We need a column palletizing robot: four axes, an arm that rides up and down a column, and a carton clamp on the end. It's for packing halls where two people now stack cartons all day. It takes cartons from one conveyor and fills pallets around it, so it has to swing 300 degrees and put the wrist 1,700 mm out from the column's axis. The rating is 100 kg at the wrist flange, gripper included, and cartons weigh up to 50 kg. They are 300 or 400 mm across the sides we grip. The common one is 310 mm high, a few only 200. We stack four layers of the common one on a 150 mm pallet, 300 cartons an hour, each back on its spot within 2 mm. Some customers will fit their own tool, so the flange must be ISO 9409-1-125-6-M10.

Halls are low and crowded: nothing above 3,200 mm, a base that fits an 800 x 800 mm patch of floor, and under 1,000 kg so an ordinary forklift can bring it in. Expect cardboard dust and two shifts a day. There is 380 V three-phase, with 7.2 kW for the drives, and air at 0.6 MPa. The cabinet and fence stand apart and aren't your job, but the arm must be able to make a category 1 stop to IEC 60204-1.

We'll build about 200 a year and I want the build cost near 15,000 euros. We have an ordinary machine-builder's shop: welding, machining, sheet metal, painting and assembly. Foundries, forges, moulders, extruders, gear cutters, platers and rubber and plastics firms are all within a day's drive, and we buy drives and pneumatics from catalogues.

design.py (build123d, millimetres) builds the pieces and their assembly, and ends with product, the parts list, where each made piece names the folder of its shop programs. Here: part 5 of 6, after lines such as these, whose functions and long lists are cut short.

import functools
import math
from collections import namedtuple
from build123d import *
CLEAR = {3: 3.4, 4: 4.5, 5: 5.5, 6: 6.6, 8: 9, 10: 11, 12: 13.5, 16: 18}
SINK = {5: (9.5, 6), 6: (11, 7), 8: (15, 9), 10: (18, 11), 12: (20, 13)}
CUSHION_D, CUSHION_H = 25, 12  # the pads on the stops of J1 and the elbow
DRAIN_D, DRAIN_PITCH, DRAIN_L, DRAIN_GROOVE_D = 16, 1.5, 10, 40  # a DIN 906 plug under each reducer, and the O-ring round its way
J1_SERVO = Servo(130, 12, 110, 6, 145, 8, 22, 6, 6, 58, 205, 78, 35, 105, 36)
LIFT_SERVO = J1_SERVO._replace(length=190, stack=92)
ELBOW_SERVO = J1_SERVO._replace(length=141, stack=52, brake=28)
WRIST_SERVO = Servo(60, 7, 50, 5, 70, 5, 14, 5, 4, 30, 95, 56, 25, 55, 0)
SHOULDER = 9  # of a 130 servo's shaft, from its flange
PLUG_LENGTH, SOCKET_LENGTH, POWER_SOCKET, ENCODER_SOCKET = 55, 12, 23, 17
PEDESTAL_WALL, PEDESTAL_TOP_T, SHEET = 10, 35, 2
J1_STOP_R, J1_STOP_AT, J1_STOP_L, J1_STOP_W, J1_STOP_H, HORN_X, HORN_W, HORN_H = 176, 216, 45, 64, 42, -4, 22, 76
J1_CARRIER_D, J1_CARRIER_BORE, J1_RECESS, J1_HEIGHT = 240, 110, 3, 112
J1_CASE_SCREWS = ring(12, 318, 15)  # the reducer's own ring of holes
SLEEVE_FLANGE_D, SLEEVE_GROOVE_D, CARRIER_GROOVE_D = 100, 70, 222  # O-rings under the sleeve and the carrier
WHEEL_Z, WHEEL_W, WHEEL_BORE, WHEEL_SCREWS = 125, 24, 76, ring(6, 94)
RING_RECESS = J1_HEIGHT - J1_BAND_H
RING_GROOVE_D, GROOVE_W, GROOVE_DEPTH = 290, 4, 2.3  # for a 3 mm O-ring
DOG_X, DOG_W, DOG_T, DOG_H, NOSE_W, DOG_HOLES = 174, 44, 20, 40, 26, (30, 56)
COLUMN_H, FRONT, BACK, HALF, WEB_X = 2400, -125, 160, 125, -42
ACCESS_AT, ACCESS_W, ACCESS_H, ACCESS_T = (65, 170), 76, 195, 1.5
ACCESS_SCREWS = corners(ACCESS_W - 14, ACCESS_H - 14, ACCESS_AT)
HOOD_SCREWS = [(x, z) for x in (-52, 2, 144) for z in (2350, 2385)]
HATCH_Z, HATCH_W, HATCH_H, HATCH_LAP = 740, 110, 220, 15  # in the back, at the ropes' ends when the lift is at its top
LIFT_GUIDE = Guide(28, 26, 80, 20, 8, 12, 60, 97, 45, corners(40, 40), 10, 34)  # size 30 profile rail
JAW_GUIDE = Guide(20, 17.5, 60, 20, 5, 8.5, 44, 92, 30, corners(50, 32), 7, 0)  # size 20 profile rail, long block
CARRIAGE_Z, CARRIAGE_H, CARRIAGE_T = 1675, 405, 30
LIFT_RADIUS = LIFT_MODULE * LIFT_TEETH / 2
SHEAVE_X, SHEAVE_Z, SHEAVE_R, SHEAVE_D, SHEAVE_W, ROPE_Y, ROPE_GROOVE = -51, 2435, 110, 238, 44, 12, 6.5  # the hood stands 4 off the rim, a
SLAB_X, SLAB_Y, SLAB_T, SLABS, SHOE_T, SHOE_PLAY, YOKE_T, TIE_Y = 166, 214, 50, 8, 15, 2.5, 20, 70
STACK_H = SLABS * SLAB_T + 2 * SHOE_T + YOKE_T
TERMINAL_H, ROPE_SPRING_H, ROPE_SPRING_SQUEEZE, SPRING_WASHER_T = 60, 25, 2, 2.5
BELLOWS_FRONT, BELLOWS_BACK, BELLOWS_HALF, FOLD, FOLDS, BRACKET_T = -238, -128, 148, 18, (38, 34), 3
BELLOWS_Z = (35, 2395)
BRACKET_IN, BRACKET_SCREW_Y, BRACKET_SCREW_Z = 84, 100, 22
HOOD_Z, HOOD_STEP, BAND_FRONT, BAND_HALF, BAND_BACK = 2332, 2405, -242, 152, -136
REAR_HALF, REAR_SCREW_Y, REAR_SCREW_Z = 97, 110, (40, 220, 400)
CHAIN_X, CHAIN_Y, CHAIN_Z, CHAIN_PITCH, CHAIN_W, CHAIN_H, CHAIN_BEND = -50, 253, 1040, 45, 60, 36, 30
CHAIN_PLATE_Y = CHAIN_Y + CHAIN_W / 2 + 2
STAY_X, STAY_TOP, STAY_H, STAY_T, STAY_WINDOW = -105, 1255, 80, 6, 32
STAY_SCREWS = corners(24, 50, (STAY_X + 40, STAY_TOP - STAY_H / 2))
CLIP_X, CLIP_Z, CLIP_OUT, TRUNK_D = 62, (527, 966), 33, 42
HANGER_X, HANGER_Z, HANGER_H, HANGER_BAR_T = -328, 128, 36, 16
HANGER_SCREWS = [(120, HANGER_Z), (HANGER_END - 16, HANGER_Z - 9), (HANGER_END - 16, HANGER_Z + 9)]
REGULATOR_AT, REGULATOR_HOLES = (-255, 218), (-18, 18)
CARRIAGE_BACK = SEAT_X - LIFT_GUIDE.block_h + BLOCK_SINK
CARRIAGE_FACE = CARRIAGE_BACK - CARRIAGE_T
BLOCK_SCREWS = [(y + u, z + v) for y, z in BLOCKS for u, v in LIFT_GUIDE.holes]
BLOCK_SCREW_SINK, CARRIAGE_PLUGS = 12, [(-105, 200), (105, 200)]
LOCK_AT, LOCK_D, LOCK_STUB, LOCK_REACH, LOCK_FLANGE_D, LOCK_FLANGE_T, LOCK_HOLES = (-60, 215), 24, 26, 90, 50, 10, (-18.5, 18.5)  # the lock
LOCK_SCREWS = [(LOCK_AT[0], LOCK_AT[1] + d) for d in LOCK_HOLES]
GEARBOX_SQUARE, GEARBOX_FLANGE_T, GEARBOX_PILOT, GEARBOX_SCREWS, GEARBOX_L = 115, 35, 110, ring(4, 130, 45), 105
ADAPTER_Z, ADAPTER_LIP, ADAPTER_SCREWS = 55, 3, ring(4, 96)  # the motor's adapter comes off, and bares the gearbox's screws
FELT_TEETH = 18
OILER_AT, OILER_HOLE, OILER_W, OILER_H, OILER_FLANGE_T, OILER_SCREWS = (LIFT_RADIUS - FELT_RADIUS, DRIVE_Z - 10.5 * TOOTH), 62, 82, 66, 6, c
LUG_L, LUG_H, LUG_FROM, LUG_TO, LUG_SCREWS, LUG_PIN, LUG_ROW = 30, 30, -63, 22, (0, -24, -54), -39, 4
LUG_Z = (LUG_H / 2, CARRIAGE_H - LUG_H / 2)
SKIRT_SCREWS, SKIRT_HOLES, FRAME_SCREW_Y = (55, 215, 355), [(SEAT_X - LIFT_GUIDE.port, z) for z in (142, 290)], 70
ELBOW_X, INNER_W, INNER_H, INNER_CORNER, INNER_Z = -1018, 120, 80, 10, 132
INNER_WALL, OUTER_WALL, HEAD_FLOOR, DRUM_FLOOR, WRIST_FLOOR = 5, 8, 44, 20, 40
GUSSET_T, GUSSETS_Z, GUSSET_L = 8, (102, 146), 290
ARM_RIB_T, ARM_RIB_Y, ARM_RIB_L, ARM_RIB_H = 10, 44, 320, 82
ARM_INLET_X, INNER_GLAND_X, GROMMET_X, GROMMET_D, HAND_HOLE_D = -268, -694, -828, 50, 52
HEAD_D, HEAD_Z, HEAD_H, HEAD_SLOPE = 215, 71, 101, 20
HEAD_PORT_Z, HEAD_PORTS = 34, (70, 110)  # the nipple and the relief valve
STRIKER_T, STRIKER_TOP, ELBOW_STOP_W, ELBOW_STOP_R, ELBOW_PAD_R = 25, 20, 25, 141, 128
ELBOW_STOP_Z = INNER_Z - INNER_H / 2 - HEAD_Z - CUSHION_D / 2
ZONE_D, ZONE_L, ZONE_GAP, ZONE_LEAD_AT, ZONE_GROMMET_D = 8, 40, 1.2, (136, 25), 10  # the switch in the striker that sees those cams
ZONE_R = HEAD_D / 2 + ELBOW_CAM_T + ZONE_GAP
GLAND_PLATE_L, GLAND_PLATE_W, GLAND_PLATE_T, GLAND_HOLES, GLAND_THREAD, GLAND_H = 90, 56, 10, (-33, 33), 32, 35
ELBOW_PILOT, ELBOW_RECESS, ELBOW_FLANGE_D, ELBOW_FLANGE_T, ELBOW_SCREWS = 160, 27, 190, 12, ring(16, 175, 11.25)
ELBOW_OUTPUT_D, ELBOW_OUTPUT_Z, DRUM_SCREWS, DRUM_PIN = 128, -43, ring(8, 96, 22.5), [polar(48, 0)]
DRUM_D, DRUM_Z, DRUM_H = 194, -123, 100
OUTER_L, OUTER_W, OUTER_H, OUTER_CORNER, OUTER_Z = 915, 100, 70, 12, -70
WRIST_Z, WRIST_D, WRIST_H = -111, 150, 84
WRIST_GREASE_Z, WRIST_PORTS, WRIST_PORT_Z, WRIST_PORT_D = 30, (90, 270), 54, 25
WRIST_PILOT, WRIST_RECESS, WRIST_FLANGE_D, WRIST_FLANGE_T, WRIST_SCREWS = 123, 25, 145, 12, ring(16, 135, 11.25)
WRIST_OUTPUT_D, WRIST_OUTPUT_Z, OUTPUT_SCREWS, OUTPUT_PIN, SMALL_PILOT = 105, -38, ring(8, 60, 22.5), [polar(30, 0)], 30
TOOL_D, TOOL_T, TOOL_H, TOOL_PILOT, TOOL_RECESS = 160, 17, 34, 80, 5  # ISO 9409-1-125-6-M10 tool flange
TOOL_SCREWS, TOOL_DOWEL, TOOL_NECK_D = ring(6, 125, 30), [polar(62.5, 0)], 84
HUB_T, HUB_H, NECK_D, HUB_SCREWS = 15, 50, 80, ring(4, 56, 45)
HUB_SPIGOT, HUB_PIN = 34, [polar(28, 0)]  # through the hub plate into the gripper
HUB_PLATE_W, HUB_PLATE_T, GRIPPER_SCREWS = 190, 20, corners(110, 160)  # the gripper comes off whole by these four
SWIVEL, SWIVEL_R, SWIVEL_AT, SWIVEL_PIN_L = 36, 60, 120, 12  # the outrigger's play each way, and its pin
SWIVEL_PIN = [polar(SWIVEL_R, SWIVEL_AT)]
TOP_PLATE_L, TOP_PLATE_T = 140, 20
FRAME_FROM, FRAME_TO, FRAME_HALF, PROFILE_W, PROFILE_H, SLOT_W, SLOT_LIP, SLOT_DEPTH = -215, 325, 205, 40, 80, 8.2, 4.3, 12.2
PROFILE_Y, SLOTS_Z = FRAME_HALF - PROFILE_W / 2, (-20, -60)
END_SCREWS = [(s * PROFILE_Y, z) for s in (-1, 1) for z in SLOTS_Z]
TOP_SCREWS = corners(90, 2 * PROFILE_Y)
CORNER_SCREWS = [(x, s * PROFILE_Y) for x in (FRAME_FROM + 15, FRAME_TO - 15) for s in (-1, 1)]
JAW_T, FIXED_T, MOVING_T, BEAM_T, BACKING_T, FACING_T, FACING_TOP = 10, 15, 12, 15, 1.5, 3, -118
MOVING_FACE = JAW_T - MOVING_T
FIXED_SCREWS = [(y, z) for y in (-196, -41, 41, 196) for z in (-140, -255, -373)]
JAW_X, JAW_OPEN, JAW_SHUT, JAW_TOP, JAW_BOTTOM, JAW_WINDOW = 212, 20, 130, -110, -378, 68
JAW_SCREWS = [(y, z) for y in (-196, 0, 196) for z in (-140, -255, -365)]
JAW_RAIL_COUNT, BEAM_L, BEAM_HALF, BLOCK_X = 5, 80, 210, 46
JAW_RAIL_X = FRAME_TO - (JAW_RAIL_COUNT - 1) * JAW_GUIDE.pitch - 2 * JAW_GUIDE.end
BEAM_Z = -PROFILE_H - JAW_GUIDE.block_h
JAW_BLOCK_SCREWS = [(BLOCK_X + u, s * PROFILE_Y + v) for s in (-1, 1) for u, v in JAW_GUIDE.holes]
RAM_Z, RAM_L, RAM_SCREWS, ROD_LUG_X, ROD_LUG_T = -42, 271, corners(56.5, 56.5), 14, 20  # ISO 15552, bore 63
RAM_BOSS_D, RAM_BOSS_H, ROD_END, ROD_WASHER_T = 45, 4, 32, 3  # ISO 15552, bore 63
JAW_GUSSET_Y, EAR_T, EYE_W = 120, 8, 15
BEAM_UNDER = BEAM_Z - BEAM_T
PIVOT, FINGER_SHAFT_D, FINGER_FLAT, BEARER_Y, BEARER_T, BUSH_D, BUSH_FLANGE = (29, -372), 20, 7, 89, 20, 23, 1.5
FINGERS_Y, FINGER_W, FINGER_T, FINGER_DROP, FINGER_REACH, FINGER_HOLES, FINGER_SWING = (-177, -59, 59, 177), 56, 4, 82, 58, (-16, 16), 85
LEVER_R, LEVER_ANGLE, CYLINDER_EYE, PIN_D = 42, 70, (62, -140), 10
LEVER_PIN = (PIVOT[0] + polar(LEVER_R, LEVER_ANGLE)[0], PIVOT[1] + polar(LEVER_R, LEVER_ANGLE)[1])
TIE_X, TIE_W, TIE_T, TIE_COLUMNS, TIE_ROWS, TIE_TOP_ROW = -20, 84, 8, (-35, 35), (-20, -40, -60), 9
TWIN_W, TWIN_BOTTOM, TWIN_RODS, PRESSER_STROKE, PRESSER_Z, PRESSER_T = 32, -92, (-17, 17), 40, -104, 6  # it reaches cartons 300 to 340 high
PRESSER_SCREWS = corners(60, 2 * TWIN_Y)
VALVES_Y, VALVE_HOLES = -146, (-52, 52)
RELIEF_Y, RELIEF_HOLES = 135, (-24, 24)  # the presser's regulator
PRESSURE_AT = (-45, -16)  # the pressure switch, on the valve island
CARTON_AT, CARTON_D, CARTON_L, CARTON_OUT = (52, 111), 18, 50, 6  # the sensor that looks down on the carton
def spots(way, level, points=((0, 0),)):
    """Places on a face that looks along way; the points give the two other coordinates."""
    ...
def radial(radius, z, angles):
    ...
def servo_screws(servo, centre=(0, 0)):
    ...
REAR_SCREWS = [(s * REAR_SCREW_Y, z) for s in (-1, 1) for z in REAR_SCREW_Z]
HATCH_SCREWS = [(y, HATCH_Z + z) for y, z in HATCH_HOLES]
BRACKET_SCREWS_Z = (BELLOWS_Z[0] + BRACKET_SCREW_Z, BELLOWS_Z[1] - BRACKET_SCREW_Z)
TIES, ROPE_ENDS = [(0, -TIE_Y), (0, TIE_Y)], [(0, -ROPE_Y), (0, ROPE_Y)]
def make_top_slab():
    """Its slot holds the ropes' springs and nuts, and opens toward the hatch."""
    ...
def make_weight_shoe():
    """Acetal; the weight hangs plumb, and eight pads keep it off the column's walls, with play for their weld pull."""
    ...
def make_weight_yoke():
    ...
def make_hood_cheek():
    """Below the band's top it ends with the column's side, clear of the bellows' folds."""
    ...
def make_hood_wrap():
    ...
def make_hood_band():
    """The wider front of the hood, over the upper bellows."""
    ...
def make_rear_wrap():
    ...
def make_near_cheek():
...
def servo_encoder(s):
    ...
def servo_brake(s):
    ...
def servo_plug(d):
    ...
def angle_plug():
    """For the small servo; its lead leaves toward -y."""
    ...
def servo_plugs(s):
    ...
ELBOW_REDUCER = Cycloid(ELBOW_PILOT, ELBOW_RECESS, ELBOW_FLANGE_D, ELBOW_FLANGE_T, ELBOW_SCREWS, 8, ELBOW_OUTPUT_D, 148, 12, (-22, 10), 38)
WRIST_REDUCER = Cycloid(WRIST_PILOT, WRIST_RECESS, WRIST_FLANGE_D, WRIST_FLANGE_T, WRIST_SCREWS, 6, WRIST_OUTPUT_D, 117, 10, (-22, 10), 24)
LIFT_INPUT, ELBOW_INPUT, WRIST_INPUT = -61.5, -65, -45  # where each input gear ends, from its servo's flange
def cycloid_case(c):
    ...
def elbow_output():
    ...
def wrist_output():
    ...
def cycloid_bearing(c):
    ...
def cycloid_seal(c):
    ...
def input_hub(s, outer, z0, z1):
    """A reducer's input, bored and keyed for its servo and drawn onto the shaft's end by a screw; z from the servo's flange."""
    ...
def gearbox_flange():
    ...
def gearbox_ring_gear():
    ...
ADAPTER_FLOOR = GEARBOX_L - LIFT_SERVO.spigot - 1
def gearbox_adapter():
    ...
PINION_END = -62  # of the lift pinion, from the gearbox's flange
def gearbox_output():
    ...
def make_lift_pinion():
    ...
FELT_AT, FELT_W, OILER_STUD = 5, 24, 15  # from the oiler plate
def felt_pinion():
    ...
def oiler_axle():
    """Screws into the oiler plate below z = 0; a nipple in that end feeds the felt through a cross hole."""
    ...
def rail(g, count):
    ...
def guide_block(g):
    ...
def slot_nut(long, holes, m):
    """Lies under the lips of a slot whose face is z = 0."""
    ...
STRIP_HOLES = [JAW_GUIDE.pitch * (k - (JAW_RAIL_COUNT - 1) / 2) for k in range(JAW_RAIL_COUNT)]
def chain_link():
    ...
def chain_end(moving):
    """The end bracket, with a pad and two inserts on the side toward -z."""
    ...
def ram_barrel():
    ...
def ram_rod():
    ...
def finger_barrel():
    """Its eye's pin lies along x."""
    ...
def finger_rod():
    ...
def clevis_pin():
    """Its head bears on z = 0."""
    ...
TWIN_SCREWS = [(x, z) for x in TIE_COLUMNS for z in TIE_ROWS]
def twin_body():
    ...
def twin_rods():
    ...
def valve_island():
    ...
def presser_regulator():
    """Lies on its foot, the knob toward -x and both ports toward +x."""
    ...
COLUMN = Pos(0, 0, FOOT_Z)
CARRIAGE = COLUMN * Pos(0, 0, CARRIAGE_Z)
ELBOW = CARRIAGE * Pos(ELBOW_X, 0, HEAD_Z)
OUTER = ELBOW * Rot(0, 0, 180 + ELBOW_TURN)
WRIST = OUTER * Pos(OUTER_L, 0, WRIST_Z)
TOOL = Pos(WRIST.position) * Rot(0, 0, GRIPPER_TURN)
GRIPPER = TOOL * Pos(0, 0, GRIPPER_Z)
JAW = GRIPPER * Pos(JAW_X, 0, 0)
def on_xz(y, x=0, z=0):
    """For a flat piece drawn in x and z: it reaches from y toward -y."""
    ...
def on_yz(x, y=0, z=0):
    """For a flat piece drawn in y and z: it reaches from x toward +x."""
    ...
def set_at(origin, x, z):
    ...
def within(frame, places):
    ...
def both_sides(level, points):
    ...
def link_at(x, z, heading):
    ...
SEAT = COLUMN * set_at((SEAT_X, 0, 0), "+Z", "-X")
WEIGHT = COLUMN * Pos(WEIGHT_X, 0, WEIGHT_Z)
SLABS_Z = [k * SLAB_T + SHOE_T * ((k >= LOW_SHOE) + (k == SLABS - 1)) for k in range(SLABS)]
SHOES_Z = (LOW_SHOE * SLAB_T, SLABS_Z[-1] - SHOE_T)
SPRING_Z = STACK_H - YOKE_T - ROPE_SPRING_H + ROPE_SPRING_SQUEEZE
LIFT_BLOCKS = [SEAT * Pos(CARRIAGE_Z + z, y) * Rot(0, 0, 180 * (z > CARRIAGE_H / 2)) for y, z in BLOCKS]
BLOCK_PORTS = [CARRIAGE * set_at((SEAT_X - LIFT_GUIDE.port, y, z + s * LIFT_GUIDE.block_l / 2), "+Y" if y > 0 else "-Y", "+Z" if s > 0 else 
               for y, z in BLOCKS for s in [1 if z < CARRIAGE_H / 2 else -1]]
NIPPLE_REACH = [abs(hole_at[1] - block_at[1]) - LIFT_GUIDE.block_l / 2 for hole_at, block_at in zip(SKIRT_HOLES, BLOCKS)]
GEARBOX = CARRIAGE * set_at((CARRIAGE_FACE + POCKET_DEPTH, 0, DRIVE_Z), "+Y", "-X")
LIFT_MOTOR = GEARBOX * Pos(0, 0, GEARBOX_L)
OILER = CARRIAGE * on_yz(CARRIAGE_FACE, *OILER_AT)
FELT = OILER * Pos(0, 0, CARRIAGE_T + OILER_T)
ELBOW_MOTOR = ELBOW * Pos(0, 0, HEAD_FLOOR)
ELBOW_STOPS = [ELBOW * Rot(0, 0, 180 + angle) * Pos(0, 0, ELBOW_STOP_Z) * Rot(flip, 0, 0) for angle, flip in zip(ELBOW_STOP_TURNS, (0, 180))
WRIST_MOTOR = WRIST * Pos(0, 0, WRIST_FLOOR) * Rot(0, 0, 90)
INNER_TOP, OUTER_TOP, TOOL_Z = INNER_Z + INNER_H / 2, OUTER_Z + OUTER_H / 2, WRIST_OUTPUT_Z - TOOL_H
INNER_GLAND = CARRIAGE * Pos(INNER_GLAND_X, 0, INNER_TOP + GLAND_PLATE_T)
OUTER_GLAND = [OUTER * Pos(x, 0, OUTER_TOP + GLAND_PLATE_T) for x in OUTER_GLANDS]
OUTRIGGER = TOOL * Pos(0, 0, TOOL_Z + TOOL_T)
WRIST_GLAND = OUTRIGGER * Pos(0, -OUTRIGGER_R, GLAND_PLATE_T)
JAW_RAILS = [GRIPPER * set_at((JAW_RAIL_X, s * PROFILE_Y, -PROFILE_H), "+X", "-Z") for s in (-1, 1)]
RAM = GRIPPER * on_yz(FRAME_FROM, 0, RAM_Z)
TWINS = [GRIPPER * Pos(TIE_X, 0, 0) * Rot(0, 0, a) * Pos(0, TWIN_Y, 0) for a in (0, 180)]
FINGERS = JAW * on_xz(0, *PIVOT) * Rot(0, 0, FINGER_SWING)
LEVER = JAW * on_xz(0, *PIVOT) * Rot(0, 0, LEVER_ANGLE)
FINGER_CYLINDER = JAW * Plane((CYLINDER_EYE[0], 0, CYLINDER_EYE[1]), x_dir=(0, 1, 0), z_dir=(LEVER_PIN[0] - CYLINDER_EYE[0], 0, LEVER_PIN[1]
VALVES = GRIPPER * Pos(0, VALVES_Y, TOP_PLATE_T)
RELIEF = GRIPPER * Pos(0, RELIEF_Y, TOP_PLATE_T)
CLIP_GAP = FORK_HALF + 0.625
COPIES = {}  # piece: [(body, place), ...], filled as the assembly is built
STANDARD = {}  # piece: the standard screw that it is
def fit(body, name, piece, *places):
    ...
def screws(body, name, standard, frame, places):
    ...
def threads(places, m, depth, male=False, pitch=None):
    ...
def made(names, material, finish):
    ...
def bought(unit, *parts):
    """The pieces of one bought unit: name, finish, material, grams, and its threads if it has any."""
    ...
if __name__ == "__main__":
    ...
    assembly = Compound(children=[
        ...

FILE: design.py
        *fit("weight", "Top slab", make_top_slab(), WEIGHT * Pos(0, 0, SLABS_Z[-1])),  # Top slab
        *fit("weight", "Weight shoe", make_weight_shoe(), *[WEIGHT * Pos(0, 0, z) for z in SHOES_Z]),  # Weight shoe
        *fit("weight", "Weight yoke", make_weight_yoke(), WEIGHT * Pos(0, 0, STACK_H - YOKE_T)),  # Weight yoke
        *fit("weight", "Tie rod", rod(16, -STACK_H - 50, 0), *within(WEIGHT, spots("+Z", STACK_H + 25, TIES))),  # Tie rod
        *fit("weight", "Tie nut", lock_nut(16, 24, 14.8, 19.6), *within(WEIGHT, spots("-Z", 0, TIES) + spots("+Z", STACK_H, TIES))),  # Tie nut
        *fit("weight", "Weight terminal", rope_terminal(60), *within(WEIGHT, spots("+Z", STACK_H, ROPE_ENDS))),  # Weight terminal
        *fit("weight", "Rope spring", tube(8.5, 20, 0, ROPE_SPRING_H - ROPE_SPRING_SQUEEZE), *within(WEIGHT, spots("-Z", STACK_H - YOKE_T, ROPE_ENDS))),  # Rope spring
        *fit("weight", "Spring washer", tube(8.5, 20, 0, SPRING_WASHER_T), *within(WEIGHT, spots("-Z", SPRING_Z, ROPE_ENDS))),  # Spring washer
        *fit("weight", "Rope nut", lock_nut(8, 13, 6.8, 9.2), *within(WEIGHT, spots("-Z", SPRING_Z - SPRING_WASHER_T, ROPE_ENDS))),  # Rope nut

        *fit("column", "Hood cheek", make_hood_cheek(), COLUMN * on_xz(-HALF), COLUMN * on_xz(HALF + SHEET)),  # Hood cheek
        *fit("column", "Hood wrap", make_hood_wrap(), COLUMN * on_xz(HALF)),  # Hood wrap
        *fit("column", "Hood band", make_hood_band(), COLUMN * Pos(0, 0, HOOD_STEP - SHEET)),  # Hood band
        *screws("column", "Hood screw", "ISO7380 M5x10", COLUMN, both_sides(HALF + SHEET, HOOD_SCREWS)),  # Hood screw
        *fit("column", "Rear wrap", make_rear_wrap(), COLUMN * on_xz(REAR_HALF)),  # Rear wrap
        *fit("column", "Near cheek", make_near_cheek(), COLUMN * on_xz(-REAR_HALF)),  # Near cheek
        *fit("column", "Far cheek", make_far_cheek(), COLUMN * on_xz(REAR_HALF)),  # Far cheek
        *screws("column", "Rear screw", "ISO7380 M5x10", COLUMN, spots("+X", BACK + SHEET, REAR_SCREWS)),  # Rear screw
        *fit("column", "Access cover", make_access_cover(), COLUMN * on_xz(-HALF, *ACCESS_AT)),  # Access cover
        *fit("column", "Outlet cover", make_outlet_cover(), COLUMN * on_xz(HALF + ACCESS_T, *ACCESS_AT)),  # Outlet cover
        *fit("column", "Outlet grommet", grommet(TRUNK_D + 3, ACCESS_T, 3), *within(COLUMN, spots("+Y", HALF + ACCESS_T, [ACCESS_AT]))),  # Outlet grommet
        *screws("column", "Access screw", "ISO7380 M4x8", COLUMN, both_sides(HALF + ACCESS_T, ACCESS_SCREWS)),  # Access screw
        *fit("column", "Hatch cover", make_hatch_cover(), COLUMN * on_yz(BACK, 0, HATCH_Z)),  # Hatch cover
        *screws("column", "Hatch screw", "ISO7380 M4x8", COLUMN, spots("+X", BACK + ACCESS_T, HATCH_SCREWS)),  # Hatch screw
        *fit("column", "Bellows bracket", make_bellows_bracket(), COLUMN * Pos(0, 0, BELLOWS_Z[0] - BRACKET_T), COLUMN * Pos(0, 0, BELLOWS_Z[1] + BRACKET_T) * Rot(180, 0, 0)),  # Bellows bracket
        *screws("column", "Bracket screw", "ISO4762 M6x16", SEAT, spots("+Z", BRACKET_T, [(z, s * BRACKET_SCREW_Y) for z in BRACKET_SCREWS_Z for s in (-1, 1)])),  # Bracket screw
        *fit("column", "Chain stay", make_chain_stay(), COLUMN * on_yz(STAY_X, 0, STAY_TOP)),  # Chain stay
        *screws("column", "Stay screw", "ISO4762 M6x12", COLUMN, spots("+Y", HALF + STAY_T, STAY_SCREWS)),  # Stay screw
        *fit("column", "Conduit clip", conduit_clip(), *within(COLUMN, spots("+Y", HALF, [(CLIP_X, z) for z in CLIP_Z]))),  # Conduit clip
        *screws("column", "Clip screw", "ISO4762 M5x12", COLUMN, spots("+Y", HALF + 5, [(CLIP_X, z) for z in CLIP_Z])),  # Clip screw
        *fit("column", "Chain fixed end", chain_end(False), link_at(CHAIN_X, CHAIN_Z + CHAIN_PITCH, -90)),  # Chain fixed end
        *screws("column", "Fixed end screw", "ISO7380 M5x12", COLUMN, spots("+Y", CHAIN_PLATE_Y + STAY_T, FIXED_END_SCREWS)),  # Fixed end screw
        *[copy for link in [chain_link()] for k, pin in enumerate(CHAIN[:-1], 1) for copy in fit(f"link {k}", "Chain link", link, link_at(*pin))],  # Chain link
        *fit("carriage", "Chain moving end", chain_end(True), link_at(*CHAIN[-1][:2], 90)),  # Chain moving end
        *screws("carriage", "Moving end screw", "ISO7380 M5x12", CARRIAGE, spots("+Y", CHAIN_PLATE_Y + STAY_T, MOVING_END_SCREWS)),  # Moving end screw

        *fit("carriage", "Lift block", guide_block(LIFT_GUIDE), *LIFT_BLOCKS),  # Lift block
        *fit("carriage", "Long nipple", angled_nipple(NIPPLE_REACH[0]), *BLOCK_PORTS[::2]),  # Long nipple
        *fit("carriage", "Short nipple", angled_nipple(NIPPLE_REACH[1]), *BLOCK_PORTS[1::2]),  # Short nipple
        *fit("carriage", "Carriage plate", make_carriage_plate(), CARRIAGE * on_yz(CARRIAGE_FACE)),  # Carriage plate
        *screws("carriage", "Block screw", "ISO4762 M8x25", CARRIAGE, spots("-X", CARRIAGE_FACE + BLOCK_SCREW_SINK, BLOCK_SCREWS)),  # Block screw
        *screws("carriage", "Blanking screw", "ISO7380 M6x10", CARRIAGE, spots("-X", CARRIAGE_FACE, CARRIAGE_PLUGS)),  # Blanking screw
        *fit("carriage", "Locking pin", make_locking_pin(), *within(CARRIAGE, spots("-X", CARRIAGE_FACE, [LOCK_AT]))),  # Locking pin
        *screws("carriage", "Locking screw", "ISO4762 M6x20", CARRIAGE, spots("-X", CARRIAGE_FACE - LOCK_FLANGE_T, LOCK_SCREWS)),  # Locking screw
        *fit("carriage", "Carriage lug", make_carriage_lug(), *[CARRIAGE * Pos(CARRIAGE_BACK, 0, z) for z in LUG_Z]),  # Carriage lug
        *screws("carriage", "Lug screw", "ISO4762 M8x35", CARRIAGE, spots("+X", CARRIAGE_BACK + LUG_L - SINK[8][1], LUG_HOLES)),  # Lug screw
        *fit("carriage", "Lug dowel", rod(8, 0, 30), *within(CARRIAGE, spots("+X", CARRIAGE_BACK - 12, LUG_PINS))),  # Lug dowel
        *fit("carriage", "Carriage terminal", rope_terminal(18), *within(CARRIAGE, spots("+Z", CARRIAGE_H, [(SHEAVE_X - SHEAVE_R, s * ROPE_Y) for s in (-1, 1)]))),  # Carriage terminal
        *fit("carriage", "Bellows frame", make_bellows_frame(), CARRIAGE * Pos(0, 0, -BRACKET_T), CARRIAGE * Pos(0, 0, CARRIAGE_H)),  # Bellows frame
        *screws("carriage", "Frame screw", "ISO7380 M5x12", CARRIAGE, [at for way, z in (("-Z", -BRACKET_T), ("+Z", CARRIAGE_H + BRACKET_T)) for at in spots(way, z, [(CARRIAGE_BACK - CARRIAGE_T / 2, s * FRAME_SCREW_Y) for s in (-1, 1)])]),  # Frame screw
        *fit("carriage", "Carriage skirt", make_carriage_skirt(), CARRIAGE * on_xz(-HALF), CARRIAGE * on_xz(HALF + ACCESS_T)),  # Carriage skirt
        *fit("carriage", "Skirt plug", blind_plug(), *within(CARRIAGE, both_sides(HALF + ACCESS_T, SKIRT_HOLES))),  # Skirt plug
        *screws("carriage", "Skirt screw", "ISO7380 M4x8", CARRIAGE, both_sides(HALF + ACCESS_T, [(CARRIAGE_BACK - CARRIAGE_T / 2, z) for z in SKIRT_SCREWS])),  # Skirt screw
        *fit("carriage", "Oiler plate", make_oiler_plate(), OILER),  # Oiler plate
        *screws("carriage", "Oiler screw", "ISO7380 M5x16", OILER, spots("-Z", -OILER_FLANGE_T, OILER_SCREWS)),  # Oiler screw
        *fit("carriage", "Oiler axle", oiler_axle(), FELT),  # Oiler axle
        *fit("carriage", "Oiler nipple", grease_nipple(), FELT * spots("-Z", -OILER_STUD)[0]),  # Oiler nipple
        *fit("oiler", "Felt pinion", felt_pinion(), FELT * Pos(0, 0, FELT_AT) * Rot(0, 0, 180 / FELT_TEETH)),  # Felt pinion
        *fit("carriage", "Gearbox flange", gearbox_flange(), GEARBOX),  # Gearbox flange
        *fit("carriage", "Gearbox ring gear", gearbox_ring_gear(), GEARBOX),  # Gearbox ring gear
        *screws("carriage", "Gearbox screw", "ISO4762 M8x50", GEARBOX, spots("+Z", GEARBOX_FLANGE_T, GEARBOX_SCREWS)),  # Gearbox screw
        *fit("carriage", "Gearbox adapter", gearbox_adapter(), GEARBOX),  # Gearbox adapter
        *screws("carriage", "Adapter screw", "ISO4762 M6x50", GEARBOX, spots("+Z", ADAPTER_FLOOR - SINK[6][1], ADAPTER_SCREWS)),  # Adapter screw
        *fit("lift pinion", "Gearbox output", gearbox_output(), GEARBOX),  # Gearbox output
        *fit("lift pinion", "Lift pinion", make_lift_pinion(), GEARBOX * Pos(0, 0, PINION_END)),  # Lift pinion
        *fit("lift pinion", "Lift end washer", tube(CLEAR[10], 42, 0, 4), GEARBOX * spots("-Z", PINION_END)[0]),  # Lift end washer
        *screws("lift pinion", "Lift end screw", "ISO4762 M10x25", GEARBOX, spots("-Z", PINION_END - 4)),  # Lift end screw
        *fit("lift rotor", "Gearbox input", input_hub(LIFT_SERVO, 39.9, LIFT_INPUT, -SHOULDER - 1), LIFT_MOTOR),  # Gearbox input
        *screws("lift rotor", "Lift input screw", "ISO4762 M6x16", LIFT_MOTOR, spots("-Z", LIFT_INPUT)),  # Lift input screw
        *fit("carriage", "Lift servo", servo_housing(LIFT_SERVO), LIFT_MOTOR),  # Lift servo
        *fit("carriage", "Lift stator", servo_stator(LIFT_SERVO), LIFT_MOTOR),  # Lift stator
        *fit("carriage", "Lift servo bearing", servo_bearing(LIFT_SERVO), *within(LIFT_MOTOR, servo_bearings(LIFT_SERVO))),  # Lift servo bearing
        *fit("carriage", "Lift brake", servo_brake(LIFT_SERVO), LIFT_MOTOR),  # Lift brake
        *fit("carriage", "Lift encoder", servo_encoder(LIFT_SERVO), LIFT_MOTOR),  # Lift encoder
        *fit("lift rotor", "Lift rotor", servo_rotor(LIFT_SERVO), LIFT_MOTOR),  # Lift rotor
        *screws("carriage", "Lift servo screw", "ISO4762 M8x25", LIFT_MOTOR, spots("+Z", LIFT_SERVO.flange, servo_screws(LIFT_SERVO))),  # Lift servo screw
        *fit("carriage", "Power plug", servo_plug(POWER_SOCKET), LIFT_MOTOR * servo_plugs(LIFT_SERVO)[0], ELBOW_MOTOR * servo_plugs(ELBOW_SERVO)[0]),  # Power plug
        *fit("carriage", "Encoder plug", servo_plug(ENCODER_SOCKET), LIFT_MOTOR * servo_plugs(LIFT_SERVO)[1], ELBOW_MOTOR * servo_plugs(ELBOW_SERVO)[1]),  # Encoder plug

        *fit("carriage", "Inner tube", make_inner_tube(), CARRIAGE * Pos(0, 0, INNER_Z)),  # Inner tube
        *fit("carriage", "Arm gusset", make_arm_gusset(), *[CARRIAGE * set_at((CARRIAGE_FACE, s * INNER_W / 2, z + GUSSET_T * (s > 0)), "-X", "-Z" if s > 0 else "+Z") for s in (-1, 1) for z in GUSSETS_Z]),  # Arm gusset
        *fit("carriage", "Arm rib", make_arm_rib(), *[CARRIAGE * set_at((CARRIAGE_FACE, s * ARM_RIB_Y + ARM_RIB_T / 2, INNER_Z - INNER_H / 2), "-X", "-Y") for s in (-1, 1)]),  # Arm rib
        *fit("carriage", "Head rib", make_head_rib(), CARRIAGE * set_at((ELBOW_X + HEAD_D / 2, -ARM_RIB_T / 2, INNER_Z - INNER_H / 2), "+X", "+Y")),  # Head rib
        *fit("carriage", "Elbow head", make_elbow_head(), ELBOW),  # Elbow head
        *fit("carriage", "Elbow stop", make_elbow_stop(), *ELBOW_STOPS),  # Elbow stop
        *fit("carriage", "Elbow cam", make_elbow_cam(), *ELBOW_STOPS),  # Elbow cam
        *fit("carriage", "Stop pad", stop_pad(), *[at * spots("+Y", ELBOW_STOP_FACE, [(ELBOW_PAD_R, 0)])[0] for at in ELBOW_STOPS]),  # Stop pad
        *fit("carriage", "Grommet", grommet(38, INNER_WALL, 4), CARRIAGE * Pos(GROMMET_X, 0, INNER_TOP)),  # Grommet
        *fit("carriage", "Slot grommet", slot_grommet(), *within(CARRIAGE, spots("+Y", INNER_W / 2, [(ARM_INLET_X, HANGER_Z)]))),  # Slot grommet
        *fit("carriage", "Hanger bar", make_hanger_bar(), CARRIAGE * on_yz(HANGER_X + STAY_T)),  # Hanger bar
        *fit("carriage", "Chain hanger", make_chain_hanger(), CARRIAGE * on_yz(HANGER_X)),  # Chain hanger
        *screws("carriage", "Hanger screw", "ISO4762 M6x16", CARRIAGE, spots("-X", HANGER_X, HANGER_SCREWS)),  # Hanger screw
        *fit("carriage", "Air regulator", regulator(), CARRIAGE * on_xz(CHAIN_PLATE_Y, *REGULATOR_AT)),  # Air regulator
        *screws("carriage", "Regulator screw", "ISO7380 M5x16", CARRIAGE, spots("+Y", CHAIN_PLATE_Y + STAY_T, REGULATOR_SCREWS)),  # Regulator screw
        *fit("carriage", "Gland plate", make_gland_plate(), INNER_GLAND * Pos(0, 0, -GLAND_PLATE_T)),  # Gland plate
        *screws("carriage", "Gland screw", "ISO7380 M5x16", INNER_GLAND, spots("+Z", 0, [(x, 0) for x in GLAND_HOLES])),  # Gland screw
        *fit("carriage", "Conduit gland", conduit_gland(), INNER_GLAND),  # Conduit gland

        *fit("carriage", "Elbow reducer case", cycloid_case(ELBOW_REDUCER), ELBOW),  # Elbow reducer case
        *fit("carriage", "Elbow main bearing", cycloid_bearing(ELBOW_REDUCER), *[ELBOW * Pos(0, 0, z) for z in ELBOW_REDUCER.bearings]),  # Elbow main bearing
        *fit("carriage", "Elbow reducer seal", cycloid_seal(ELBOW_REDUCER), ELBOW),  # Elbow reducer seal
        *fit("carriage", "Elbow case O-ring", o_ring(ELBOW_PILOT - 0.3, 1.5), ELBOW * Pos(0, 0, 0.6)),  # Elbow case O-ring
        *screws("carriage", "Elbow case screw", "ISO4762 M8x30", ELBOW, spots("-Z", -ELBOW_FLANGE_T, ELBOW_SCREWS)),  # Elbow case screw
        *fit("outer arm", "Elbow reducer output", elbow_output(), OUTER),  # Elbow reducer output
        *fit("elbow rotor", "Elbow reducer input", input_hub(ELBOW_SERVO, ELBOW_REDUCER.input - 0.1, ELBOW_INPUT, -SHOULDER - 1), ELBOW_MOTOR),  # Elbow reducer input
        *screws("elbow rotor", "Elbow input screw", "ISO4762 M6x20", ELBOW_MOTOR, spots("-Z", ELBOW_INPUT)),  # Elbow input screw
        *fit("carriage", "Elbow servo", servo_housing(ELBOW_SERVO), ELBOW_MOTOR),  # Elbow servo
        *fit("carriage", "Elbow stator", servo_stator(ELBOW_SERVO), ELBOW_MOTOR),  # Elbow stator
        *fit("carriage", "Elbow servo bearing", servo_bearing(ELBOW_SERVO), *within(ELBOW_MOTOR, servo_bearings(ELBOW_SERVO))),  # Elbow servo bearing
        *fit("carriage", "Elbow brake", servo_brake(ELBOW_SERVO), ELBOW_MOTOR),  # Elbow brake
        *fit("carriage", "Elbow encoder", servo_encoder(ELBOW_SERVO), ELBOW_MOTOR),  # Elbow encoder
        *fit("elbow rotor", "Elbow rotor", servo_rotor(ELBOW_SERVO), ELBOW_MOTOR),  # Elbow rotor
        *screws("carriage", "Elbow servo screw", "ISO4762 M8x20", ELBOW_MOTOR, spots("+Z", ELBOW_SERVO.flange, servo_screws(ELBOW_SERVO))),  # Elbow servo screw
        *fit("carriage", "Servo O-ring", o_ring(ELBOW_SERVO.pilot - 0.3, 1.5), ELBOW_MOTOR * Pos(0, 0, -0.6)),  # Servo O-ring
        *fit("carriage", "Elbow nipple", grease_nipple(), *within(ELBOW, radial(HEAD_D / 2, HEAD_PORT_Z, HEAD_PORTS[:1]))),  # Elbow nipple
        *fit("carriage", "Relief valve", relief_valve(), *within(ELBOW, radial(HEAD_D / 2, HEAD_PORT_Z, HEAD_PORTS[1:]))),  # Relief valve

        *fit("outer arm", "Elbow drum", make_elbow_drum(), OUTER * Pos(0, 0, DRUM_Z)),  # Elbow drum
        *screws("outer arm", "Drum screw", "ISO4762 M12x40", OUTER, spots("-Z", ELBOW_OUTPUT_Z - DRUM_FLOOR, DRUM_SCREWS)),  # Drum screw
        *fit("outer arm", "Drum dowel", rod(10, 0, 30), *within(OUTER, spots("+Z", ELBOW_OUTPUT_Z - 15, DRUM_PIN))),  # Drum dowel
        *fit("outer arm", "Drain O-ring", o_ring(DRAIN_GROOVE_D - 3, 3), OUTER * Pos(0, 0, ELBOW_OUTPUT_Z - GROOVE_DEPTH / 2)),  # Drain O-ring
        *fit("outer arm", "Drain plug", drain_plug(), OUTER * spots("-Z", ELBOW_OUTPUT_Z - DRUM_FLOOR)[0]),  # Drain plug
        *fit("outer arm", "Elbow striker", make_elbow_striker(), OUTER * on_xz(STRIKER_T / 2)),  # Elbow striker
        *fit("outer arm", "Elbow switch", barrel_sensor(ZONE_D, ZONE_L), *within(OUTER, spots("-X", ZONE_R, [(0, ELBOW_STOP_Z)]))),  # Elbow switch
        *fit("outer arm", "Elbow switch nut", nut(ZONE_D, 13, 4), *within(OUTER, spots("+X", ELBOW_STOP_R, [(0, ELBOW_STOP_Z)]))),  # Elbow switch nut
        *fit("outer arm", "Lead grommet", grommet(4, OUTER_WALL, 1, ZONE_GROMMET_D), OUTER * Pos(*ZONE_LEAD_AT, OUTER_TOP)),  # Lead grommet
        *fit("outer arm", "Outer tube", make_outer_tube(), OUTER * Pos(0, 0, OUTER_Z)),  # Outer tube
        *fit("outer arm", "Outer gusset", make_outer_gusset(), *[OUTER * Pos(0, 0, OUTER_Z) * Rot(a, 0, 0) for a in (0, 180)]),  # Outer gusset
        *fit("outer arm", "Wrist head", make_wrist_head(), WRIST),  # Wrist head
        *fit("outer arm", "Gland plate", make_gland_plate(), *[at * Pos(0, 0, -GLAND_PLATE_T) for at in OUTER_GLAND]),  # Gland plate
        *screws("outer arm", "Gland screw", "ISO7380 M5x16", Pos(), [at * Pos(x, 0) for at in OUTER_GLAND for x in GLAND_HOLES]),  # Gland screw
        *fit("outer arm", "Conduit gland", conduit_gland(), *OUTER_GLAND),  # Conduit gland
        *fit("outer arm", "Wrist reducer case", cycloid_case(WRIST_REDUCER), WRIST),  # Wrist reducer case
        *fit("outer arm", "Wrist main bearing", cycloid_bearing(WRIST_REDUCER), *[WRIST * Pos(0, 0, z) for z in WRIST_REDUCER.bearings]),  # Wrist main bearing
        *fit("outer arm", "Wrist reducer seal", cycloid_seal(WRIST_REDUCER), WRIST),  # Wrist reducer seal
        *fit("outer arm", "Wrist case O-ring", o_ring(WRIST_PILOT - 0.3, 1.5), WRIST * Pos(0, 0, 0.6)),  # Wrist case O-ring
        *screws("outer arm", "Wrist case screw", "ISO4762 M6x25", WRIST, spots("-Z", -WRIST_FLANGE_T, WRIST_SCREWS)),  # Wrist case screw
        *fit("gripper", "Wrist reducer output", wrist_output(), TOOL),  # Wrist reducer output
        *fit("wrist rotor", "Wrist reducer input", input_hub(WRIST_SERVO, WRIST_REDUCER.input - 0.1, WRIST_INPUT, -6), WRIST_MOTOR),  # Wrist reducer input
        *screws("wrist rotor", "Wrist input screw", "ISO4762 M4x25", WRIST_MOTOR, spots("-Z", WRIST_INPUT)),  # Wrist input screw
        *fit("outer arm", "Wrist servo", servo_housing(WRIST_SERVO), WRIST_MOTOR),  # Wrist servo
        *fit("outer arm", "Wrist stator", servo_stator(WRIST_SERVO), WRIST_MOTOR),  # Wrist stator
        *fit("outer arm", "Wrist servo bearing", servo_bearing(WRIST_SERVO), *within(WRIST_MOTOR, servo_bearings(WRIST_SERVO))),  # Wrist servo bearing
        *fit("outer arm", "Wrist encoder", servo_encoder(WRIST_SERVO), WRIST_MOTOR),  # Wrist encoder
        *fit("wrist rotor", "Wrist rotor", servo_rotor(WRIST_SERVO), WRIST_MOTOR),  # Wrist rotor
        *screws("outer arm", "Wrist servo screw", "ISO4762 M5x16", WRIST_MOTOR, spots("+Z", WRIST_SERVO.flange, servo_screws(WRIST_SERVO))),  # Wrist servo screw
        *fit("outer arm", "Wrist plug", angle_plug(), *within(WRIST_MOTOR, servo_plugs(WRIST_SERVO))),  # Wrist plug
        *fit("outer arm", "Wrist O-ring", o_ring(WRIST_SERVO.pilot - 0.3, 1.5), WRIST_MOTOR * Pos(0, 0, -0.6)),  # Wrist O-ring

        *fit("outer arm", "Wrist nipple", grease_nipple(), *within(WRIST, radial(WRIST_D / 2, WRIST_GREASE_Z, WRIST_PORTS[:1]))),  # Wrist nipple
        *fit("outer arm", "Relief valve", relief_valve(), *within(WRIST, radial(WRIST_D / 2, WRIST_GREASE_Z, WRIST_PORTS[1:]))),  # Relief valve

        *fit("gripper", "Tool flange", make_tool_flange(), TOOL * Pos(0, 0, TOOL_Z)),  # Tool flange
        *screws("gripper", "Output screw", "ISO4762 M8x35", TOOL, spots("-Z", TOOL_Z + TOOL_RECESS + SINK[8][1], OUTPUT_SCREWS)),  # Output screw
        *fit("gripper", "Output dowel", rod(6, 0, 20), *within(TOOL, spots("+Z", WRIST_OUTPUT_Z - 10, OUTPUT_PIN))),  # Output dowel
        *fit("gripper", "Drain O-ring", o_ring(DRAIN_GROOVE_D - 3, 3), TOOL * Pos(0, 0, WRIST_OUTPUT_Z - GROOVE_DEPTH / 2)),  # Drain O-ring
        *fit("gripper", "Drain plug", drain_plug(), TOOL * spots("-Z", TOOL_Z + TOOL_RECESS)[0]),  # Drain plug
        *fit("outrigger", "Outrigger", make_outrigger(), OUTRIGGER),  # Outrigger
        *fit("outrigger", "Conduit gland", conduit_gland(), WRIST_GLAND),  # Conduit gland
        *fit("gripper", "Swivel pin", shoulder_screw(), *within(OUTRIGGER, spots("+Z", 0, SWIVEL_PIN))),  # Swivel pin
        *fit("gripper", "Swivel washer", tube(8.4, 16, 0, 1.6), *within(OUTRIGGER, spots("+Z", SWIVEL_PIN_L - 1.6, SWIVEL_PIN))),  # Swivel washer
        *fit("gripper", "Tool dowel", rod(10, 0, 20), *within(TOOL, spots("+Z", TOOL_Z - 10, TOOL_DOWEL))),  # Tool dowel
        *fit("gripper", "Gripper hub", make_gripper_hub(), GRIPPER * Pos(0, 0, TOP_PLATE_T + HUB_PLATE_T)),  # Gripper hub
        *screws("gripper", "Tool screw", "ISO4762 M10x30", TOOL, spots("-Z", TOOL_Z - HUB_T, TOOL_SCREWS)),  # Tool screw
        *fit("gripper", "Top plate", make_top_plate(), GRIPPER),  # Top plate
        *fit("gripper", "Hub plate", make_hub_plate(), GRIPPER * Pos(0, 0, TOP_PLATE_T)),  # Hub plate
        *fit("gripper", "Hub dowel", rod(10, 0, 45), *within(GRIPPER, spots("+Z", TOP_PLATE_T - 10, HUB_PIN))),  # Hub dowel
        *screws("gripper", "Hub screw", "ISO4762 M10x30", GRIPPER, spots("-Z", TOP_PLATE_T + SINK[10][1], HUB_SCREWS)),  # Hub screw
        *screws("gripper", "Gripper screw", "ISO4762 M8x30", GRIPPER, spots("+Z", TOP_PLATE_T + HUB_PLATE_T - SINK[8][1], GRIPPER_SCREWS)),  # Gripper screw
        *screws("gripper", "Top screw", "ISO4762 M8x30", GRIPPER, spots("+Z", TOP_PLATE_T, TOP_SCREWS)),  # Top screw
        *fit("gripper", "Slot nut", slot_nut(22, [0], 8), *within(GRIPPER, spots("+Z", 0, TOP_SCREWS + CORNER_SCREWS))),  # Slot nut
        *screws("gripper", "Corner screw", "ISO7380 M8x10", GRIPPER, spots("+Z", 0, CORNER_SCREWS)),  # Corner screw
        *fit("gripper", "Valve island", valve_island(), VALVES),  # Valve island
        *screws("gripper", "Valve screw", "ISO4762 M5x25", VALVES, spots("+Z", 16, [(x, 0) for x in VALVE_HOLES])),  # Valve screw
        *fit("gripper", "Pressure switch", pressure_switch(), VALVES * Pos(*PRESSURE_AT, 16)),  # Pressure switch
        *fit("gripper", "Carton sensor", barrel_sensor(CARTON_D, CARTON_L), *within(GRIPPER, spots("-Z", -CARTON_OUT, [CARTON_AT]))),  # Carton sensor
        *fit("gripper", "Sensor nut", nut(CARTON_D, 24, 4), *within(GRIPPER, spots("+Z", TOP_PLATE_T, [CARTON_AT]))),  # Sensor nut
        *fit("gripper", "Presser regulator", presser_regulator(), RELIEF),  # Presser regulator
        *screws("gripper", "Regulator foot screw", "ISO4762 M5x16", RELIEF, spots("+Z", 3, [(0, y) for y in RELIEF_HOLES])),  # Regulator foot screw
        *fit("gripper", "Frame profile", make_frame_profile(), *[GRIPPER * Pos(0, s * PROFILE_Y, -PROFILE_H / 2) for s in (-1, 1)]),  # Frame profile
        *fit("gripper", "End plate", make_end_plate(), GRIPPER * on_yz(FRAME_FROM - FIXED_T - JAW_T), GRIPPER * on_yz(FRAME_TO)),  # End plate
        *screws("gripper", "Jaw end screw", "ISO4762 M8x45", GRIPPER, spots("-X", FRAME_FROM - FIXED_T - JAW_T, END_SCREWS)),  # Jaw end screw
        *screws("gripper", "Open end screw", "ISO4762 M8x30", GRIPPER, spots("+X", FRAME_TO + JAW_T, END_SCREWS)),  # Open end screw
        *fit("gripper", "Fixed jaw", make_fixed_jaw(), GRIPPER * on_yz(FRAME_FROM - FIXED_T)),  # Fixed jaw
        *fit("gripper", "Fixed backing", make_fixed_backing(), GRIPPER * on_yz(FRAME_FROM)),  # Fixed backing
        *fit("gripper", "Fixed facing", make_fixed_facing(), GRIPPER * on_yz(FRAME_FROM + BACKING_T)),  # Fixed facing
        *screws("gripper", "Fixed facing screw", "ISO7380 M5x10", GRIPPER, spots("+X", FRAME_FROM + BACKING_T, FIXED_SCREWS)),  # Fixed facing screw
        *fit("gripper", "Tie plate", make_tie_plate(), GRIPPER * on_xz(-FRAME_HALF, TIE_X), GRIPPER * on_xz(FRAME_HALF + TIE_T, TIE_X)),  # Tie plate
        *screws("gripper", "Twin screw", "ISO4762 M5x55", GRIPPER, both_sides(FRAME_HALF + TIE_T, [(TIE_X + x, z) for x, z in TWIN_SCREWS])),  # Twin screw
        *screws("gripper", "Tie screw", "ISO4762 M5x20", GRIPPER, both_sides(FRAME_HALF + TIE_T, [(TIE_X + x, TIE_TOP_ROW) for x in TIE_COLUMNS])),  # Tie screw
        *fit("gripper", "Presser cylinder", twin_body(), *TWINS),  # Presser cylinder
        *fit("presser", "Presser rods", twin_rods(), *TWINS),  # Presser rods
        *fit("presser", "Presser", make_presser(), GRIPPER * Pos(TIE_X, 0, PRESSER_Z - PRESSER_T)),  # Presser
        *screws("presser", "Presser screw", "ISO10642 M6x16", GRIPPER * Pos(TIE_X, 0), spots("-Z", PRESSER_Z - PRESSER_T, PRESSER_SCREWS)),  # Presser screw
        *fit("gripper", "Jaw rail", rail(JAW_GUIDE, JAW_RAIL_COUNT), *JAW_RAILS),  # Jaw rail
        *fit("gripper", "Nut strip", slot_nut(260, STRIP_HOLES, 5), *[at * Pos((FRAME_TO - JAW_RAIL_X) / 2, 0) for at in JAW_RAILS]),  # Nut strip
        *screws("gripper", "Jaw rail screw", "ISO4762 M5x20", Pos(), [at * Pos((FRAME_TO - JAW_RAIL_X) / 2 + x, 0, JAW_GUIDE.height - JAW_GUIDE.sink) for at in JAW_RAILS for x in STRIP_HOLES]),  # Jaw rail screw
        *fit("gripper", "Jaw cylinder", ram_barrel(), RAM),  # Jaw cylinder
        *screws("gripper", "Cylinder screw", "ISO10642 M8x30", RAM, spots("-Z", -FIXED_T, RAM_SCREWS)),  # Cylinder screw

        *fit("jaw", "Jaw piston", ram_rod(), RAM),  # Jaw piston
        *fit("jaw", "Rod washer", tube(17, 30, 0, ROD_WASHER_T), *within(JAW, spots("+X", ROD_LUG_X - ROD_WASHER_T, [(0, RAM_Z)]))),  # Rod washer
        *fit("jaw", "Rod nut", nut(16, 24, 8), *within(JAW, spots("+X", ROD_LUG_X + ROD_LUG_T, [(0, RAM_Z)]))),  # Rod nut
        *fit("jaw", "Jaw block", guide_block(JAW_GUIDE), *[at * Pos(JAW_X + BLOCK_X - JAW_RAIL_X, 0) for at in JAW_RAILS]),  # Jaw block
        *screws("jaw", "Jaw block screw", "ISO4762 M5x16", JAW, spots("-Z", BEAM_UNDER + SINK[5][1], JAW_BLOCK_SCREWS)),  # Jaw block screw
        *fit("jaw", "Moving jaw", make_moving_jaw(), JAW * on_yz(MOVING_FACE)),  # Moving jaw
        *fit("jaw", "Jaw beam", make_jaw_beam(), JAW * Pos(0, 0, BEAM_UNDER)),  # Jaw beam
        *fit("jaw", "Jaw gusset", make_jaw_gusset(), *[JAW * on_xz(s * JAW_GUSSET_Y + MOVING_T / 2, JAW_T, BEAM_UNDER) for s in (-1, 1)]),  # Jaw gusset
        *fit("jaw", "Rod lug", make_rod_lug(), JAW * on_yz(ROD_LUG_X)),  # Rod lug
        *fit("jaw", "Cylinder ear", make_cylinder_ear(), *[JAW * on_xz(y, *CYLINDER_EYE) for y in (EAR_T - FORK_HALF, FORK_HALF)]),  # Cylinder ear
        *fit("jaw", "Shaft bearer", make_shaft_bearer(), *[JAW * on_xz(y, *PIVOT) for y in (-BEARER_Y, BEARER_Y + BEARER_T)]),  # Shaft bearer
        *screws("jaw", "Jaw back screw", "ISO10642 M6x25", JAW, spots("-X", MOVING_FACE, JAW_BACK_SCREWS)),  # Jaw back screw
        *screws("jaw", "Gusset screw", "ISO4762 M6x30", JAW, spots("+Z", BEAM_Z, GUSSET_SCREWS)),  # Gusset screw
        *screws("jaw", "Rod lug screw", "ISO4762 M8x35", JAW, spots("-Z", BEAM_UNDER, ROD_LUG_SCREWS)),  # Rod lug screw
        *screws("jaw", "Ear screw", "ISO4762 M4x25", JAW, spots("+Z", BEAM_Z, EAR_SCREWS)),  # Ear screw
        *fit("jaw", "Shaft bush", turned((10.01, -BEARER_T), (BUSH_D / 2, -BEARER_T, 0.5), (BUSH_D / 2, 0), (15, 0), (15, BUSH_FLANGE), (10.01, BUSH_FLANGE)), *within(JAW, both_sides(-BEARER_Y, [PIVOT])[::-1])),  # Shaft bush
        *fit("jaw", "Moving backing", make_moving_backing(), JAW * on_yz(MOVING_FACE - BACKING_T)),  # Moving backing
        *fit("jaw", "Moving facing", make_moving_facing(), JAW * on_yz(MOVING_FACE - BACKING_T - FACING_T)),  # Moving facing
        *screws("jaw", "Moving facing screw", "ISO7380 M5x10", JAW, spots("-X", MOVING_FACE - BACKING_T, JAW_SCREWS)),  # Moving facing screw
        *fit("jaw", "Clevis pin", clevis_pin(), JAW * on_xz(-FORK_HALF, *CYLINDER_EYE)),  # Clevis pin
        *fit("jaw", "Pin clip", e_clip(), JAW * spots("+Y", CLIP_GAP, [CYLINDER_EYE])[0] * Rot(0, 0, 180)),  # Pin clip
        *fit("finger cylinder", "Finger cylinder", finger_barrel(), FINGER_CYLINDER),  # Finger cylinder
        *fit("finger rod", "Finger piston", finger_rod(), FINGER_CYLINDER),  # Finger piston
        *fit("finger rod", "Clevis pin", clevis_pin(), JAW * on_xz(-FORK_HALF, *LEVER_PIN)),  # Clevis pin
        *fit("finger rod", "Pin clip", e_clip(), JAW * spots("+Y", CLIP_GAP, [LEVER_PIN])[0] * Rot(0, 0, 180)),  # Pin clip
        *fit("fingers", "Finger shaft", make_finger_shaft(), FINGERS),  # Finger shaft
        *fit("fingers", "Finger lever", make_finger_lever(), LEVER),  # Finger lever
        *fit("fingers", "Lever pin", rod(5, 0, 32), LEVER * spots("-Y", 16)[0]),  # Lever pin
        *fit("fingers", "Finger", make_finger(), *[FINGERS * Pos(0, 0, y) for y in FINGERS_Y]),  # Finger
        *screws("fingers", "Finger screw", "ISO7380 M6x20", FINGERS, spots("+X", FINGER_FLAT + FINGER_T, [(0, y) for y in FINGER_SCREWS])),  # Finger screw
    ])

    STEEL, SHEET_STEEL, ALLOY, ALUMINIUM, STAINLESS = "mild steel S235", "steel DC01", "aluminium 6061-T6", "aluminium 5052-H32", "stainless steel 304"
    YELLOW, PALE, DARK, BLACK, BRIGHT = "#f7d308 paint", "#d4d6d8 paint", "#46484e paint", "#141416 paint", "steel"
    MOUTH = spots("+Z", 0)

    def servo_unit(axis, s, rating, grams, brake_grams=0):
        shaft = threads(spots("-Z", -s.reach), s.end_screw, 20)
        sockets = [threads([at], d, 10, True, 1) for at, d in zip(servo_plugs(s), (POWER_SOCKET, ENCODER_SOCKET)) if s.frame > 100]
        return bought(f"AC servo motor, {axis} axis, {rating}, multi-turn absolute encoder",
                      (f"{axis} servo", BLACK, ALLOY, round(0.22 * grams), *sockets), (f"{axis} stator", "copper", "copper", round(0.5 * grams)),
                      (f"{axis} rotor", BRIGHT, "steel C45", round(0.24 * grams), shaft), (f"{axis} servo bearing", BRIGHT, "bearing steel 100Cr6", round(0.012 * grams)),
                      (f"{axis} encoder", "green plastic", "ABS", round(0.016 * grams)), *[(f"{axis} brake", "blackened steel", STEEL, brake_grams)] * (s.brake > 0))

    def servo_parts(axis):
        return ", ".join(f"{axis} {part}" for part in ("servo", "stator", "rotor", "servo bearing", "encoder", "brake") if f"{axis} {part}" in COPIES)

    def guide_unit(name, axis, g, rail_grams, block_grams):
        return bought(name, (f"{axis} rail", BRIGHT, "bearing steel 100Cr6", rail_grams),
                      (f"{axis} block", BRIGHT, "bearing steel 100Cr6", block_grams, threads(spots("+Z", g.block_h, g.holes), g.screw, g.thread + 1), *[threads(spots("+X", g.block_l / 2, [(0, g.port)]), 6, 7)] * (g.port > 0)))

    CHAIN_UNIT = "drag chain 30 x 48, pitch 45, R 87, with end brackets and strain-relief combs"
    LINKS, KINDS = range(1, len(CHAIN)), ((0, "power"), (1, "encoder"))
    LIFT_TURN = 180 / (math.pi * LIFT_RADIUS)  # degrees of the pinion to a millimetre
    J1_RATIO, LIFT_RATIO, ELBOW_RATIO, WRIST_RATIO = 34.86, 10, 121, 81
    J1_STOP_TURN = 180 - math.degrees(math.atan2(NOSE_W / 2, DOG_X) + math.asin((HORN_W / 2 + CUSHION_H) / math.hypot(DOG_X, NOSE_W / 2)))  # 168.2

    product = {
        "name": "Four-axis column palletizing robot, 100 kg, with carton clamp",
        "yearly": 200,
        "pieces": {
            **made("Floor plate, Pedestal shell, Pedestal top, Turntable ring", STEEL, DARK),
            **made("Entry box, Entry lid", SHEET_STEEL, PALE),
            **made("Junction board", "FR4", "green plastic"),
            **made("Column flange, Plain side, Cable side, Column web, Column back, Column rib, Foot rib, Rack seat, Stop seat, Axle pad, Eye boss, Weight rest", STEEL, PALE),
            **made("Chain stay, Chain hanger, Gland plate", STEEL, "#e4e2d8 paint"),
            **made("Hood cheek, Hood wrap, Hood band, Rear wrap, Near cheek, Far cheek", SHEET_STEEL, YELLOW),
            **made("Carriage plate, Inner tube, Arm gusset, Arm rib, Head rib, Hanger bar, Elbow head, Elbow stop, Elbow cam, Elbow drum, Elbow striker, Outer tube, Outer gusset, Wrist head, Oiler plate", STEEL, YELLOW),
            **made("Bellows bracket, Bellows frame", SHEET_STEEL, BLACK),
            **made("Cable sleeve, Clamp foot, J1 stop, J1 cam, Stop block, Carriage lug, Axle spacer, Bearing spacer", STEEL, "blackened steel"),
            **made("Weight slab, Top slab, Weight yoke", STEEL, DARK),
            **made("Weight shoe, Sleeve liner", "acetal (POM)", "white plastic"),
            **made("J1 dog, Sheave, Sheave axle, Locking pin", "steel C45", "blackened steel"),
            **made("J1 wheel, J1 pinion, Lift pinion", "alloy steel 42CrMo4", BRIGHT),
            **made("Tool flange", "steel C45", "nickel"),
            **made("Access cover, Outlet cover, Hatch cover, Carriage skirt, Finger, Finger shaft, Finger lever", STAINLESS, STAINLESS),
            **made("Gripper hub, Hub plate, Top plate, Fixed jaw, Moving jaw, Jaw beam, Jaw gusset, Rod lug, Cylinder ear, Shaft bearer", ALLOY, "aluminium"),
            **made("Frame profile", "aluminium 6063-T6", "aluminium"),
            **made("Datum block, Outrigger, End plate, Tie plate, Fixed backing, Moving backing, Presser", ALUMINIUM, "aluminium"),
            **made("Fixed facing, Moving facing", "rubber NR", "#0b2a18 plastic"),

            **{name: {"bought": standard} for name, standard in STANDARD.items()},
            **{name: {"bought": standard} for name, standard in {
                "Anchor washer": "ISO7089 M16", "Anchor nut": "ISO4032 M16", "Clinch nut": "CLINCH M4", "Swivel washer": "ISO7089 M8", "Rod washer": "ISO7089 M16", "Rope nut": "ISO7040 M8",
                "Air inlet nut": "ISO4035 M16x1.5", "Rod nut": "ISO4035 M16x1.5", "Limit nut": "ISO4035 M12x1", "Elbow switch nut": "ISO4035 M8x1",  # with a fine pitch they are ISO 8675
                "Sleeve O-ring": f"ORING {SLEEVE_GROOVE_D - 3}x3", "Carrier O-ring": f"ORING {CARRIER_GROOVE_D - 3}x3", "Drain O-ring": f"ORING {DRAIN_GROOVE_D - 3}x3",
                "Elbow case O-ring": f"ORING {ELBOW_PILOT - 0.3}x1.5", "Wrist case O-ring": f"ORING {WRIST_PILOT - 0.3}x1.5",
                "Ring dowel": "ISO2338 10x30", "Rack dowel": "ISO2338 10x45", "Tool dowel": "ISO2338 10x20", "Lever pin": "ISO2338 5x32", "Pin clip": "DIN6799 8",
                "Carrier dowel": "ISO2338 10x30", "J1 stop dowel": "ISO2338 12x35", "Lug dowel": "ISO2338 8x30", "Drum dowel": "ISO2338 10x30", "Output dowel": "ISO2338 6x20", "Hub dowel": "ISO2338 10x45",
                "Ring O-ring": f"ORING {RING_GROOVE_D - 3}x3", "Servo O-ring": f"ORING {J1_SERVO.pilot - 0.3}x1.5", "Wrist O-ring": f"ORING {WRIST_SERVO.pilot - 0.3}x1.5",
                "Sheave inner ring": "BEARING 6205", "Sheave outer ring": "BEARING 6205", "Tie rod": f"ROD M16x{STACK_H + 50}", "Tie nut": "ISO7040 M16"}.items()},
            **servo_unit("J1", J1_SERVO, "2.3 kW 400 V 15 N m 1500 rpm, 24 V spring brake 16 N m", 12600, 1700),
            **servo_unit("Lift", LIFT_SERVO, "3 kW 400 V 14.3 N m 2000 rpm, 24 V spring brake 16 N m", 11000, 1700),
            **servo_unit("Elbow", ELBOW_SERVO, "1.5 kW 400 V 4.8 N m 3000 rpm, 24 V spring brake 8 N m", 7400, 1100),
            **servo_unit("Wrist", WRIST_SERVO, "0.4 kW 230 V 1.27 N m 3000 rpm", 1300),
            **bought("hollow cycloidal reducer, size 200C, 34.86:1, 1960 N m, tilting moment 8800 N m",
                     ("J1 reducer carrier", BRIGHT, "alloy steel 42CrMo4", 27000),
                     ("J1 reducer case", "#5c5426 paint", "alloy steel 42CrMo4", 19000, threads(spots("+Z", J1_HEIGHT, J1_CASE_SCREWS), 12, RING_RECESS)),
                     ("J1 main bearing", BRIGHT, "bearing steel 100Cr6", 1900), ("J1 reducer seal", "black rubber", "rubber NBR", 200),
                     ("J1 reducer input", BRIGHT, "alloy steel 42CrMo4", 5400, threads(spots("+Z", WHEEL_Z, WHEEL_SCREWS), 6, 18))),
